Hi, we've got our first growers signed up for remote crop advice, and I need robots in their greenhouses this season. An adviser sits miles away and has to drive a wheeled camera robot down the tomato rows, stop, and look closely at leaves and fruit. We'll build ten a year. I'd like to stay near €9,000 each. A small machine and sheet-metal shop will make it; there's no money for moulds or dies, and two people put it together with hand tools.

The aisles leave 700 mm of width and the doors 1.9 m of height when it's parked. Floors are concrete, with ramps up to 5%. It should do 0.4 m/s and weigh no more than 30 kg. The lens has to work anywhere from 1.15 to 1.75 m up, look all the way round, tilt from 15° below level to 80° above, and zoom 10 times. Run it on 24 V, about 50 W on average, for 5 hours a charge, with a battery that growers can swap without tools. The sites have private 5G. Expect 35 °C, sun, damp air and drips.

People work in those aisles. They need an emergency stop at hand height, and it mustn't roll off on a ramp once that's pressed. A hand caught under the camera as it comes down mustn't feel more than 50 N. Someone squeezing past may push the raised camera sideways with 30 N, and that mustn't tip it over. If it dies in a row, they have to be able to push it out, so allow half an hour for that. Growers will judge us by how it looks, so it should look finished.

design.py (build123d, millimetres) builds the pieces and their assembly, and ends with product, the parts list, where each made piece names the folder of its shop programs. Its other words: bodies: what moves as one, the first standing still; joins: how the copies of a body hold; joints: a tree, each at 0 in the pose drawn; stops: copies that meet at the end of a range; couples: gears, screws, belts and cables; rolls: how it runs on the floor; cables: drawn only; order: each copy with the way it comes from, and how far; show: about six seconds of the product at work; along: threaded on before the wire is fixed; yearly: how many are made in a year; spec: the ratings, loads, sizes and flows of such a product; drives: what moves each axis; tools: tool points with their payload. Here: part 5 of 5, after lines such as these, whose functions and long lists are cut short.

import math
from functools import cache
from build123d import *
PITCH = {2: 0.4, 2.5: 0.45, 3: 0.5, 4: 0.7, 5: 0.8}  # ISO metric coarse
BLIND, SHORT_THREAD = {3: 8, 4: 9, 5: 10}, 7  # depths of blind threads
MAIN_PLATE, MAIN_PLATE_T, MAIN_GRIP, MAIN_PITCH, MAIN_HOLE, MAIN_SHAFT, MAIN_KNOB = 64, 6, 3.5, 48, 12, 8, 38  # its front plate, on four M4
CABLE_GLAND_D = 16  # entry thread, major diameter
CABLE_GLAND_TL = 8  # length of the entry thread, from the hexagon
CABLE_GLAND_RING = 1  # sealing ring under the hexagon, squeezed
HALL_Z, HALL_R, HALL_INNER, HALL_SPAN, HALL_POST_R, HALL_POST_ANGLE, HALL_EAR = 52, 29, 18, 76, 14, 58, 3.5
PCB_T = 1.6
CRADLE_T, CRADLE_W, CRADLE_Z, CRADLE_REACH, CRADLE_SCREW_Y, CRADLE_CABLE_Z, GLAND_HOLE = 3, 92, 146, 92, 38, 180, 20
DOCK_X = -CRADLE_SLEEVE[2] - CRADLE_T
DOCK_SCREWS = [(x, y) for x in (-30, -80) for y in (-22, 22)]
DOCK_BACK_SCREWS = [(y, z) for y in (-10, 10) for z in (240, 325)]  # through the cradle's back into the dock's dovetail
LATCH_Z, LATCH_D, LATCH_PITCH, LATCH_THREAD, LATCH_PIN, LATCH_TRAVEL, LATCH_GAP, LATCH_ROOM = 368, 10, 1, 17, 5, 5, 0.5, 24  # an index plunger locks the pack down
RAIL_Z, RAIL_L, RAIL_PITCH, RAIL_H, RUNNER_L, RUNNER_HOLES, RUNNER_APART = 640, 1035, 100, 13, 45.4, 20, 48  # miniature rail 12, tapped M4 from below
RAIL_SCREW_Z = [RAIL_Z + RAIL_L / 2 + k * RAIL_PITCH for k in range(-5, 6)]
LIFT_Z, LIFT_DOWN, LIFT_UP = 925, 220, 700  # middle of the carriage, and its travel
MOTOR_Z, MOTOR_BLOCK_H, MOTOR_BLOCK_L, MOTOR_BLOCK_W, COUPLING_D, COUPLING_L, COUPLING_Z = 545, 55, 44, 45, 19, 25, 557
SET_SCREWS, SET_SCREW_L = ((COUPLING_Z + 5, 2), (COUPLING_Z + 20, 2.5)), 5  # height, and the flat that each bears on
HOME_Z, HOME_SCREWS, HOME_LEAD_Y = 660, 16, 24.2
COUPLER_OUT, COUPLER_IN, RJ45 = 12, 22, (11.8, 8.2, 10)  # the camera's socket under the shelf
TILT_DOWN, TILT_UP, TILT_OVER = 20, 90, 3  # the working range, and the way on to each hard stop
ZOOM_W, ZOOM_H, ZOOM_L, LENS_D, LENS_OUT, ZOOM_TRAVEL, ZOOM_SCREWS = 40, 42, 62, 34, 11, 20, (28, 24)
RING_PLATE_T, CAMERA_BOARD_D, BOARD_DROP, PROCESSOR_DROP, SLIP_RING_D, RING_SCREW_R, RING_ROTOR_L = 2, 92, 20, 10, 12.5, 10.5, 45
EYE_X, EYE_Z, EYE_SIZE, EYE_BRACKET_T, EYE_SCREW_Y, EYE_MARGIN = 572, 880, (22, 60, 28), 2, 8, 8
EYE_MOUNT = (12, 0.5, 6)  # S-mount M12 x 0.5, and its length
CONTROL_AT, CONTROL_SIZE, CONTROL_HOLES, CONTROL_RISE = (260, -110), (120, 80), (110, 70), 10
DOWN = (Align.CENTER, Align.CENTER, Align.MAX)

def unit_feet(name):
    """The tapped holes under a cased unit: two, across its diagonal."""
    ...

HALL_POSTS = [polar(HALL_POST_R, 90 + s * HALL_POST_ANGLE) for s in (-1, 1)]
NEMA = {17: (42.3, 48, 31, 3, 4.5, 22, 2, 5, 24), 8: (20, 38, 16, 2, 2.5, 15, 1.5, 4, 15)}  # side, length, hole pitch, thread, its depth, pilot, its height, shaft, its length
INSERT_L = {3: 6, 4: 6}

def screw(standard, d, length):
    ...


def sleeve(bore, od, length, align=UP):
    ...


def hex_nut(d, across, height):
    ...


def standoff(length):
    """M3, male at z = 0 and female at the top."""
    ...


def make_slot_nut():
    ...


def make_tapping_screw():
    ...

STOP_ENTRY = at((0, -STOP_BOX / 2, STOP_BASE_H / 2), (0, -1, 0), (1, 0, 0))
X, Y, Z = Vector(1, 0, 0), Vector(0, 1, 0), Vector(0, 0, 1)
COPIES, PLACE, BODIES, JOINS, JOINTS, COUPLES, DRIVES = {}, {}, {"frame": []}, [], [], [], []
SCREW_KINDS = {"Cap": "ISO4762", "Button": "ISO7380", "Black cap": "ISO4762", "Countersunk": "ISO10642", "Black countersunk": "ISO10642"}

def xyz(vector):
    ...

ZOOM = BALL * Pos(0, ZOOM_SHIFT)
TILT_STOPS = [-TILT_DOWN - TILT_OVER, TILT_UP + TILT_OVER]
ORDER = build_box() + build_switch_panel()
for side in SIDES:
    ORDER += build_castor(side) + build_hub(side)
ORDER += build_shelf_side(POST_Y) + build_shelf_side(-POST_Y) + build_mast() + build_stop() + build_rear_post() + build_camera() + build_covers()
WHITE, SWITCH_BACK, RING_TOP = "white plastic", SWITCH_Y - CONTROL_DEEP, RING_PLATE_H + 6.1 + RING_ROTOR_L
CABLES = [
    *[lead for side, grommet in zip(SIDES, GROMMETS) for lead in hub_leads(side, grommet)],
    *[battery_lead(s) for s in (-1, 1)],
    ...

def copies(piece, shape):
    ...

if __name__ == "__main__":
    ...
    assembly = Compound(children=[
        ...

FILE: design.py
        *copies("Button screw M3x6", screw("ISO7380", 3, 6)),  # Button screw M3x6
        *copies("Button screw M4x10", screw("ISO7380", 4, 10)),  # Button screw M4x10
        *copies("Button screw M4x12", screw("ISO7380", 4, 12)),  # Button screw M4x12
        *copies("Button screw M4x6", screw("ISO7380", 4, 6)),  # Button screw M4x6
        *copies("Button screw M4x8", screw("ISO7380", 4, 8)),  # Button screw M4x8
        *copies("Button screw M5x10", screw("ISO7380", 5, 10)),  # Button screw M5x10
        *copies("Button screw M5x12", screw("ISO7380", 5, 12)),  # Button screw M5x12
        *copies("Button screw M5x16", screw("ISO7380", 5, 16)),  # Button screw M5x16
        *copies("Button screw M5x8", screw("ISO7380", 5, 8)),  # Button screw M5x8
        *copies("Cap screw M2.5x6", screw("ISO4762", 2.5, 6)),  # Cap screw M2.5x6
        *copies("Cap screw M2x4", screw("ISO4762", 2, 4)),  # Cap screw M2x4
        *copies("Cap screw M2x5", screw("ISO4762", 2, 5)),  # Cap screw M2x5
        *copies("Cap screw M2x6", screw("ISO4762", 2, 6)),  # Cap screw M2x6
        *copies("Cap screw M3x16", screw("ISO4762", 3, 16)),  # Cap screw M3x16
        *copies("Cap screw M3x50", screw("ISO4762", 3, 50)),  # Cap screw M3x50
        *copies("Cap screw M3x6", screw("ISO4762", 3, 6)),  # Cap screw M3x6
        *copies("Cap screw M3x8", screw("ISO4762", 3, 8)),  # Cap screw M3x8
        *copies("Cap screw M4x10", screw("ISO4762", 4, 10)),  # Cap screw M4x10
        *copies("Cap screw M4x12", screw("ISO4762", 4, 12)),  # Cap screw M4x12
        *copies("Cap screw M4x6", screw("ISO4762", 4, 6)),  # Cap screw M4x6
        *copies("Cap screw M4x20", screw("ISO4762", 4, 20)),  # Cap screw M4x20
        *copies("Cap screw M4x65", screw("ISO4762", 4, 65)),  # Cap screw M4x65
        *copies("Cap screw M5x16", screw("ISO4762", 5, 16)),  # Cap screw M5x16
        *copies("Cap screw M5x30", screw("ISO4762", 5, 30)),  # Cap screw M5x30
        *copies("Countersunk screw M4x10", screw("ISO10642", 4, 10)),  # Countersunk screw M4x10
        *copies("Insert M3", sleeve(3, 4, INSERT_L[3], DOWN)),  # Insert M3
        *copies("Insert M4", sleeve(4, 5, INSERT_L[4], DOWN)),  # Insert M4
        *copies("Nut M3", hex_nut(3, 5.5, 2.4)),  # Nut M3
        *copies("Nut M4", hex_nut(4, 7, 3.2)),  # Nut M4
        *copies("Nut M5", hex_nut(5, 8, 4.7)),  # Nut M5
        *copies("Slot nut", make_slot_nut()),  # Slot nut
        *copies("Standoff 10", standoff(CONTROL_RISE)),  # Standoff 10
        *copies("Standoff 20", standoff(BOARD_DROP)),  # Standoff 20
        *copies("Tapping screw", make_tapping_screw()),  # Tapping screw
    ])


def made(material, finish, *names):
    return {name: {"folder": name.lower().replace(" ", "_"), "material": material, "finish": finish} for name in names}


def unit(name, **parts):
    """The parts of one bought unit, each (material, finish, grams, threads...)."""
    return {part.replace("_", " "): {"bought": name, "material": material, "finish": finish, "grams": grams, **({"threads": threads} if threads else {})} for part, (material, finish, grams, *threads) in parts.items()}


def thread(d, start, way, length, male=False, pitch=None):
    return {"male": male, "d": d, "pitch": pitch or PITCH[d], "from": xyz(start), "to": xyz(Vector(start) + way * length)}


def cased(name, sold_as, finish, grams):
    return unit(sold_as, **{name: ("ABS", finish, grams, *[thread(4, foot, Z, 8) for foot in unit_feet(name)])})


def flange_threads(size):
    return [thread(NEMA[size][3], place.position, -Z, NEMA[size][4]) for place in GridLocations(NEMA[size][2], NEMA[size][2], 2, 2)]


BLACK, GREY, BLACK_AL = "black plastic", "grey plastic", "black paint"
PIECES = {
    **made("aluminium 6063-T6", "aluminium", "Corner post", "Side rail", "Cross rail", "Leg rail", "Post rail", "Upright", "Front post", "Shelf rail", "Rear post", "Mast"),
    **made("aluminium 6063-T6", BLACK_AL, "Leg", "Castor beam"),
    **made("acrylic", BLACK, "Side panel", "Front panel", "Rear panel"),
    **made("aluminium 5052-H32", BLACK_AL, "Switch panel", "Floor", "Board hood", "Battery cradle", "Eye bracket"),
    **made("aluminium 5052-H32", "aluminium", "Joining plate", "Stop bracket", "Cable guide", "Mast base", "Foot cover", "Camera shelf", "Deck", "Slip ring plate", "Tilt flag"),
    **made("mild steel S235", "zinc steel", "Rotor can"),
    **made("mild steel S235", "blackened steel", "Left axle bracket", "Right axle bracket"),
    **made("aluminium 6061-T6", "aluminium", "Castor plate", "Wheel", "Hub cap", "Rotor disc", "Mast plate", "Motor block", "Top cap", "Nut block", "Lift table", "Shelf plate", "Slinger", "Pan housing", "Pan spindle", "Pan gear"),
    **made("aluminium 6061-T6", BLACK_AL, "Side cover", "Motor shell", "Gear housing"),
    **made("alloy steel 42CrMo4", "steel", "Axle"),
    **made("steel C45", "steel", "Sun gear", "Ring gear", "Planet carrier", "Fixed carrier"),
    **made("stainless steel 303", "stainless steel", "Tilt stub"),
    **made("brass C360", "brass", "Pinion"),
    **made("acetal (POM)", WHITE, "Planet gear", "Tilt gear"),
    **made("PA12", "white paint", "Pedestal", "Camera housing"),
    **made("PA12", "black paint", "Ball bowl", "Ball cap"),
    **made("PA12", BLACK, "Yoke", "Lens cradle"),
    **made("PC", "#14161a plastic", "Window"),
    **made("FR4", "green plastic", "Hall board", "Control board", "Camera board"),

    **{name: {"bought": f"{SCREW_KINDS[name.split(' screw ')[0]]} {name.split()[-1]}", "finish": "blackened steel" if "Black" in name else "stainless steel"} for name in COPIES if " screw M" in name},
    **{name: {"bought": f"BEARING {name.split()[1]}"} for name in COPIES if name.startswith("Bearing")},
    **{f"Bearing {size} {ring}": {"bought": f"BEARING {size}", "material": "stainless steel 420", "finish": "stainless steel"} for size in ("626", "686") for ring in ("inner", "outer")},
    **{f"Insert M{d}": {"bought": f"INSERT M{d}x{length}"} for d, length in INSERT_L.items()},
    **{name: {"bought": sold_as} for name, sold_as in (("Nut M3", "ISO4032 M3"), ("Nut M4", "ISO4032 M4"), ("Latch nut", "ISO4035 M10x1"), ("Nut M5", "ISO4032 M5"), ("Lock nut M5", "ISO7040 M5"), ("Axle nut", "ISO10511 M14x1.5"), ("Washer M3", "ISO7089 M3"), ("Axle washer", "ISO7089 M14"), ("Planet pin", "ISO2338 6x18"),
                                                        ("Home magnet", "MAGNET 4x5"), ("E-clip", "DIN6799 6"), ("Set screw", "ISO4026 M4x5"), ("Pinion screw", "ISO4026 M3x4"), ("Ball seal", "ORING 135x2"), ("Tapping screw", "TAPPING 2.2x6.5"))},
    **unit("hammer nut for profile 20, slot 6, M5, steel", Slot_nut=("mild steel", "zinc steel", 1, thread(5, Z * 1.3, -Z, 4.4))),
    **unit("die-cast corner bracket 28 x 28 x 20 for slot 6", Corner_bracket=("die-cast aluminium", "aluminium", 12)),
    **unit("end cap for profile 25 x 25", End_cap=("PA6", BLACK, 2)),
    **{name: piece for length in (CONTROL_RISE, BOARD_DROP) for name, piece in unit(f"brass spacer post M3, {length} long, with a 6 mm stud",
       **{f"Standoff_{length}": ("brass", "brass", length / 5, thread(3, (0, 0, 0), -Z, 6, male=True), thread(3, Z * length, -Z, 7))}).items()},
    **unit("push-in grommet with a tapered lip, EPDM, hole 20, bore 15, panel 2", Grommet=("rubber", "black rubber", 2.2)),
    **unit("P-clip 5 mm, band 12 wide, rubber-lined steel, M5", Cable_clip=("zinc steel", "zinc steel", 4.2), Cable_clip_liner=("rubber", "black rubber", 0.6)),
    **unit("grey twin-wheel swivel castor 75 with top plate, 75 kg", Castor_mount=("zinc steel", "zinc steel", 116), Castor_hood=("PA6", GREY, 67), Castor_wheel=("PA6", GREY, 51), Castor_cap=("zinc steel", "zinc steel", 1)),
    **unit("puncture-proof foam tyre 300 x 50, 12 inch class", Tyre=("rubber", "black rubber", 750)),
    **unit("radial shaft seal 25 x 35 x 7, NBR", Shaft_seal=("rubber NBR", "black rubber", 7)),
    **unit("spring-applied brake 24 V 5 W, 0.5 N m, with varistor, counter plate and a disc with outer lugs", Brake_coil=("mild steel", "zinc steel", 250), Brake_armature=("mild steel", "blackened steel", 30),
           Brake_disc=("aluminium", "black paint", 10)),
    **unit("frameless outrunner motor 54 x 30, 24 V 30 W, 0.6 N m at 2 A, 760 rpm without load", Stator=("electrical steel", "blackened steel", 290, *[thread(2.5, (x, y, HALL_Z + PCB_T), Z, 6) for x, y in HALL_POSTS]),
           Windings=("copper", "copper", 130), Magnets=("neodymium", "nickel", 110)),
    **unit("shaft circlip DIN 471 15 x 1, groove 14.3 x 1.1", Circlip_15=("spring steel", "blackened steel", 0.7)),
    **unit("shaft circlip DIN 471 20 x 1.2, groove 19 x 1.3", Circlip_20=("spring steel", "blackened steel", 1.3)),
    **unit("bore circlip DIN 472 35 x 1.5, groove 37 x 1.6", Bore_circlip_35=("spring steel", "blackened steel", 3.3)),
    **unit("large washer ISO 7093 M5, 15 x 1, black zinc", Large_washer_M5=("mild steel", "blackened steel", 1.2)),
    **unit("shim ring DIN 988 12 x 18 x 1, hardened, picked from a set of 0.5 to 1.5", Shim=("spring steel", "steel", 1.1)),
    **unit("shim ring DIN 988 15 x 21 x 1, hardened, picked from a set of 0.5 to 1.5", Stator_shim=("spring steel", "steel", 1.3)),
    **unit("neutral-cure silicone sealant", Potting=("silicone", "black rubber", 0.4)),
    **unit("wrapped composite bush 12 x 14 x 10", Sun_bush=("bronze", "bronze", 3)),
    **unit("stainless profile rail with two sealed carriages, miniature 12, long, 1035 long, tapped from below, 3.72 kN", Rail=("stainless steel 420", "stainless steel", 670, *[thread(4, X * (z - RAIL_Z - RAIL_L / 2), Z, 8) for z in RAIL_SCREW_Z]),
           Runner=("stainless steel 420", "stainless steel", 54, *[thread(3, place.position + Z * RAIL_H, -Z, 3.5) for place in GridLocations(RUNNER_HOLES, RUNNER_HOLES, 2, 2)])),
    **unit("lead screw Tr10 x 2 with ends turned to 6 and a bronze nut with a flatted flange", Lead_screw=("stainless steel 304", "stainless steel", 555), Lead_nut=("bronze", "bronze", 16)),
    **unit("beam coupling 19 x 25, bores 5 and 6", Coupling=("aluminium", "aluminium", 15, *[thread(4, (COUPLING_D / 2, 0, z - COUPLING_Z), -X, COUPLING_D / 2 - flat) for z, flat in SET_SCREWS])),
    **unit("spacer sleeve 6 x 9 x 6, stainless", Spacer=("stainless steel 304", "stainless steel", 1.6)),
    **unit("stepper motor NEMA 17, 48 long, 1.5 A, 0.55 N m", Lift_motor=("steel", "blackened steel", 360, *flange_threads(17)), Lift_motor_shaft=("steel", "steel", 6)),
    **unit("stepper motor NEMA 8, 38 long, 0.6 A, 0.03 N m, shaft with a flat", Camera_motor=("steel", "blackened steel", 82, *flange_threads(8)), Camera_motor_shaft=("steel", "steel", 3)),
    **unit("inductive proximity switch 24 V, NPN, 4 mm on all metals (factor 1), block case", Home_switch=("PBT", BLACK, 12, *[thread(3, Y * s * HOME_SCREWS / 2, -Z, 6) for s in (-1, 1)])),
    **unit("capsule slip ring 12.5 mm, 14 ways, 2 A", Slip_ring=("ABS", BLACK, 9), Slip_ring_rotor=("ABS", BLACK, 2)),
    **unit("Hall switch 5 V in a 5 mm barrel", Pan_home_switch=("brass", "nickel", 2)),
    **unit("slotted optical switch 5 V, 3 mm gap", Tilt_fork=("PC", BLACK, 1)),
    **unit("RJ45 feed-through coupler for a 22 mm hole, IP67", Network_coupler=("PA6", BLACK, 16, thread(22, Z * -COUPLER_IN, Z, COUPLER_IN - 0.5, True, 1.5))),
    **unit("silica gel sachet 3 g, self-adhesive", Desiccant=("fabric", WHITE, 3.5)),
    **unit("axial fan 30 x 30 x 10, 12 V 0.84 W, 7 m3/h", Fan=("PBT-GF30", BLACK, 5.2), Fan_rotor=("PBT-GF30", "dark grey plastic", 3.6)),
    **unit("network camera processor board, PoE 25 W in, 12 V out", Processor_board=("FR4", "green plastic", 35)),
    **unit("zoom camera block 12 x with motor zoom and focus, 12 V 4 W", Zoom_block=("aluminium", BLACK, 170, *[thread(2, place.position - Z * ZOOM_H / 2, Z, 4) for place in GridLocations(*ZOOM_SCREWS, 2, 2)]), Zoom_group=("glass", "clear", 9)),
    **unit("USB driving camera 5 V 1 W with wide lens", Driving_camera=("aluminium", GREY, 60, *[thread(3, Y * s * EYE_SCREW_Y, X, 6) for s in (-1, 1)], thread(EYE_MOUNT[0], X * EYE_SIZE[0], -X, EYE_MOUNT[2] + 1, pitch=EYE_MOUNT[1])),
           Driving_lens=("aluminium", BLACK, 8, thread(EYE_MOUNT[0], Z * 2, -Z, EYE_MOUNT[2] + 2, True, EYE_MOUNT[1]))),
    **unit("in-line USB repeater 5 V", Repeater=("ABS", BLACK, 45)),
    **unit("lithium battery pack 24 V 15 Ah with protection board and thermistor", Battery=("ABS", BLACK, 2400), Battery_handle=("ABS", "light grey plastic", 60), Battery_cover=("ABS", "light grey plastic", 8)),
    **unit("slide-in battery dock 24 V 40 A with blade contacts", Battery_dock=("PA6", BLACK, 160, *[thread(4, (x, y, CRADLE_Z + CRADLE_T), Z, SHORT_THREAD) for x, y in DOCK_SCREWS], *[thread(4, (DOCK_X, y, z), -X, BLIND[4]) for y, z in DOCK_BACK_SCREWS]),
           Dock_blade=("brass", "brass", 2.5)),
    **unit("index plunger M10x1, pin 5, travel 5, with rest position", Battery_latch=("zinc steel", "zinc steel", 10, thread(LATCH_D, -Z, -Z, LATCH_THREAD - 1, True, LATCH_PITCH)), Battery_latch_pin=("steel", BLACK, 10)),
    **unit("aluminium round spacer M5 x 4, plain, outside 10", Cradle_sleeve=("aluminium", "aluminium", 0.6)),
    **unit("emergency stop station 68 x 68 with a tapped M16 entry, 40 mm head, 2 NC, IP65", Stop_box=("ABS", GREY, 71, thread(CABLE_GLAND_D, STOP_ENTRY.position, Y, CABLE_GLAND_TL, pitch=1.5)), Stop_button=("ABS", "yellow plastic", 54),
           Stop_button_head=("PA6", "red plastic", 14)),
    **unit("cable gland M16 x 1.5, cable 4.5 to 10 mm, nylon, IP68", Cable_gland=("PA6", GREY, 3.3, thread(CABLE_GLAND_D, (0, 0, CABLE_GLAND_RING), -Z, CABLE_GLAND_TL, True, 1.5)),
           Cable_gland_seal=("rubber", "black rubber", 1.0), Cable_gland_dome_nut=("PA6", GREY, 2.1)),
    **unit("selector switch for a 22 mm hole, 2 positions, maintained, 1 changeover and 1 NC, 10 A", Release_switch=("PA6", BLACK, 32, thread(22, Z * -13, Z, 12.5, True, 1.5)), Release_switch_knob=("PA6", BLACK, 7)),
    **unit("rotary cam switch, off and on, 32 A, body 58 x 58 x 50 with screw terminals, plate 64 x 64", Main_switch=("PA6", BLACK, 164, *[thread(4, place.position, -Z, 12) for place in GridLocations(MAIN_PITCH, MAIN_PITCH, 2, 2)]),
           Main_switch_plate=("ABS", GREY, 20), Main_switch_knob=("PA6", BLACK, 16)),
    **unit("panel nut M22 x 1.5", Panel_nut=("PA6", GREY, 4, thread(22, (0, 0, 0), Z, 6, pitch=1.5))),
    **cased("Wheel driver", "two-channel brushless motor driver 24 V, 2 x 5 A, with current limit, a brake output and an enable input", BLACK, 550),
    **cased("Computer", "fanless computer 12 V 15 W", "dark grey plastic", 700),
    **cased("Contactor", "DC contactor 24 V coil, 50 A, with two auxiliary NO contacts of 3 A and their terminal block", BLACK, 200),
    **cased("Fuse block", "fuse block 32 V with a 15 A main fuse and five blade fuses", BLACK, 130),
    **cased("Standby battery", "standby battery 25.6 V 0.6 Ah, LiFePO4, with charger, protection board and thermistor", BLACK, 220),
    **cased("Router", "5G router 12 V 10 W", WHITE, 420),
    **cased("Converter", "DC-DC converter 24 V to 12 V, 100 W", WHITE, 550),
    **cased("Network switch", "network switch, 5 ports, 12 V 3 W", WHITE, 200),
    **cased("Injector", "PoE injector 24 V in, 30 W", BLACK, 150),
    **unit("cable sleeve with a hank of spare cable", Cable_bag=("fabric", "dark grey plastic", 150)),
    **unit("hook-and-loop strap 20 wide", Strap=("fabric", BLACK, 4)),
}
for name in ("Circlip 15", "Circlip 20", "Bore circlip 35", "E-clip", "Strap", "Cable clip liner"):
    PIECES[name]["flexible"] = True

product = {
    "name": "Greenhouse crop monitoring robot",
    "yearly": 10,
    "pieces": PIECES,
    "bodies": BODIES,
    "joins": JOINS,
    "joints": JOINTS,
    "couples": COUPLES,
    "drives": DRIVES,
    "stops": [{"joint": "lift", "at": -LIFT_DOWN, "between": ["Nut block-1", "Mast-1"]}, {"joint": "lift", "at": LIFT_UP, "between": ["Nut block-1", "Top cap-1"]},
              {"joint": "battery", "at": 0, "between": ["Battery-1", "Battery dock-1"]}, *[{"joint": "tilt", "at": angle, "between": ["Lens cradle-1", "Yoke-1"]} for angle in TILT_STOPS]],
    "tools": [{"on": "Zoom block-1", "at": xyz(ZOOM.position + Y * (ZOOM_L / 2 + LENS_OUT)), "payload_kg": 0}],  # it carries its own lens and nothing else
    "rolls": {"along": [1, 0, 0], "wheels": [[body, name] for body, names in BODIES.items() for name in names if name.startswith(("Tyre", "Castor wheel"))]},
    # Rails
    #   24 V (29.4 fully charged), battery, 15 A fuse, main switch, 12.3 A in all, on 1.5 mm2: contactor and wheel driver 4 A; control board 3 A; converter 3 A; injector 2 A; standby battery's charger 0.3 A.
    #   25.6 V, standby battery, 0.45 A: release switch, then both brake coils.
    #   12 V, converter, 8 A: computer, router and network switch. 5 V, computer's USB, 0.5 A: repeater and driving camera.
    #   48 V, injector, 0.6 A, on the camera's network cable: processor board, which gives 12 V 2 A to the camera board, the zoom block and the fan.
    # Drivers and inputs
    #   Wheel driver: two leads through each axle, for the phases (limited to 2.1 A; 0.5 mm2 in PTFE) and the Hall board (5 V).
    #   Brakes (24 V, 0.21 A each): the driver's brake output, the contactor's first auxiliary contact, the release switch's changeover, then a third lead through each axle.
    #   The driver's enable input: a loop through the contactor's second auxiliary contact and the release switch's NC contact.
    #   Control board: lift motor (driver set to 1 A, which gives 0.2 N m at 600 rpm; 150 N needs 0.15) and home switch up the mast's foot; stop button; contactor coil; serial leads to driver and computer.
    #   Camera board: pan motor (0.6 A) and its home switch; through the slip ring, tilt motor (0.6 A) and its fork. Both run in sixteenth steps of under 0.03 degrees, and stand on half current (1.3 W).
    #   Processor board: the zoom block's supply, commands and video, through the slip ring. The fan (0.07 A) shares that supply, and runs whenever the camera does.
    # The stop button's two contacts cut both ends of the contactor's coil, and the lift's driver. The contactor then opens the wheels' supply, the enable loop and the brakes' own lead,
    # so the brakes close whatever the rolling motors feed back into the driver.
    # The release switch lifts both brakes from the standby battery and locks the drive out: the robot can then be pushed for an hour, with the stop pressed or the pack out.
    # A watchdog on the control board opens the contactor after 0.5 s without commands. Video and radio stay on.
    "cables": CABLES,
    "order": ORDER,
    "show": [{"move": {"roll": 600}, "seconds": 1.5}, {"move": {"lift": 500, "pan": 40}, "seconds": 1.5}, {"move": {"pan": -150, "tilt": 45, "zoom": ZOOM_TRAVEL}, "seconds": 1.2},
             {"move": {"lift": -150, "pan": -180, "tilt": -TILT_DOWN}, "seconds": 1.5}, {"move": {"roll": 1000, "lift": 0, "pan": 0, "tilt": 0, "zoom": 0}, "seconds": 1.3}],
    "spec": {"grams": 30000, "volts": 24, "watts": 50, "run_hours": 5},
}
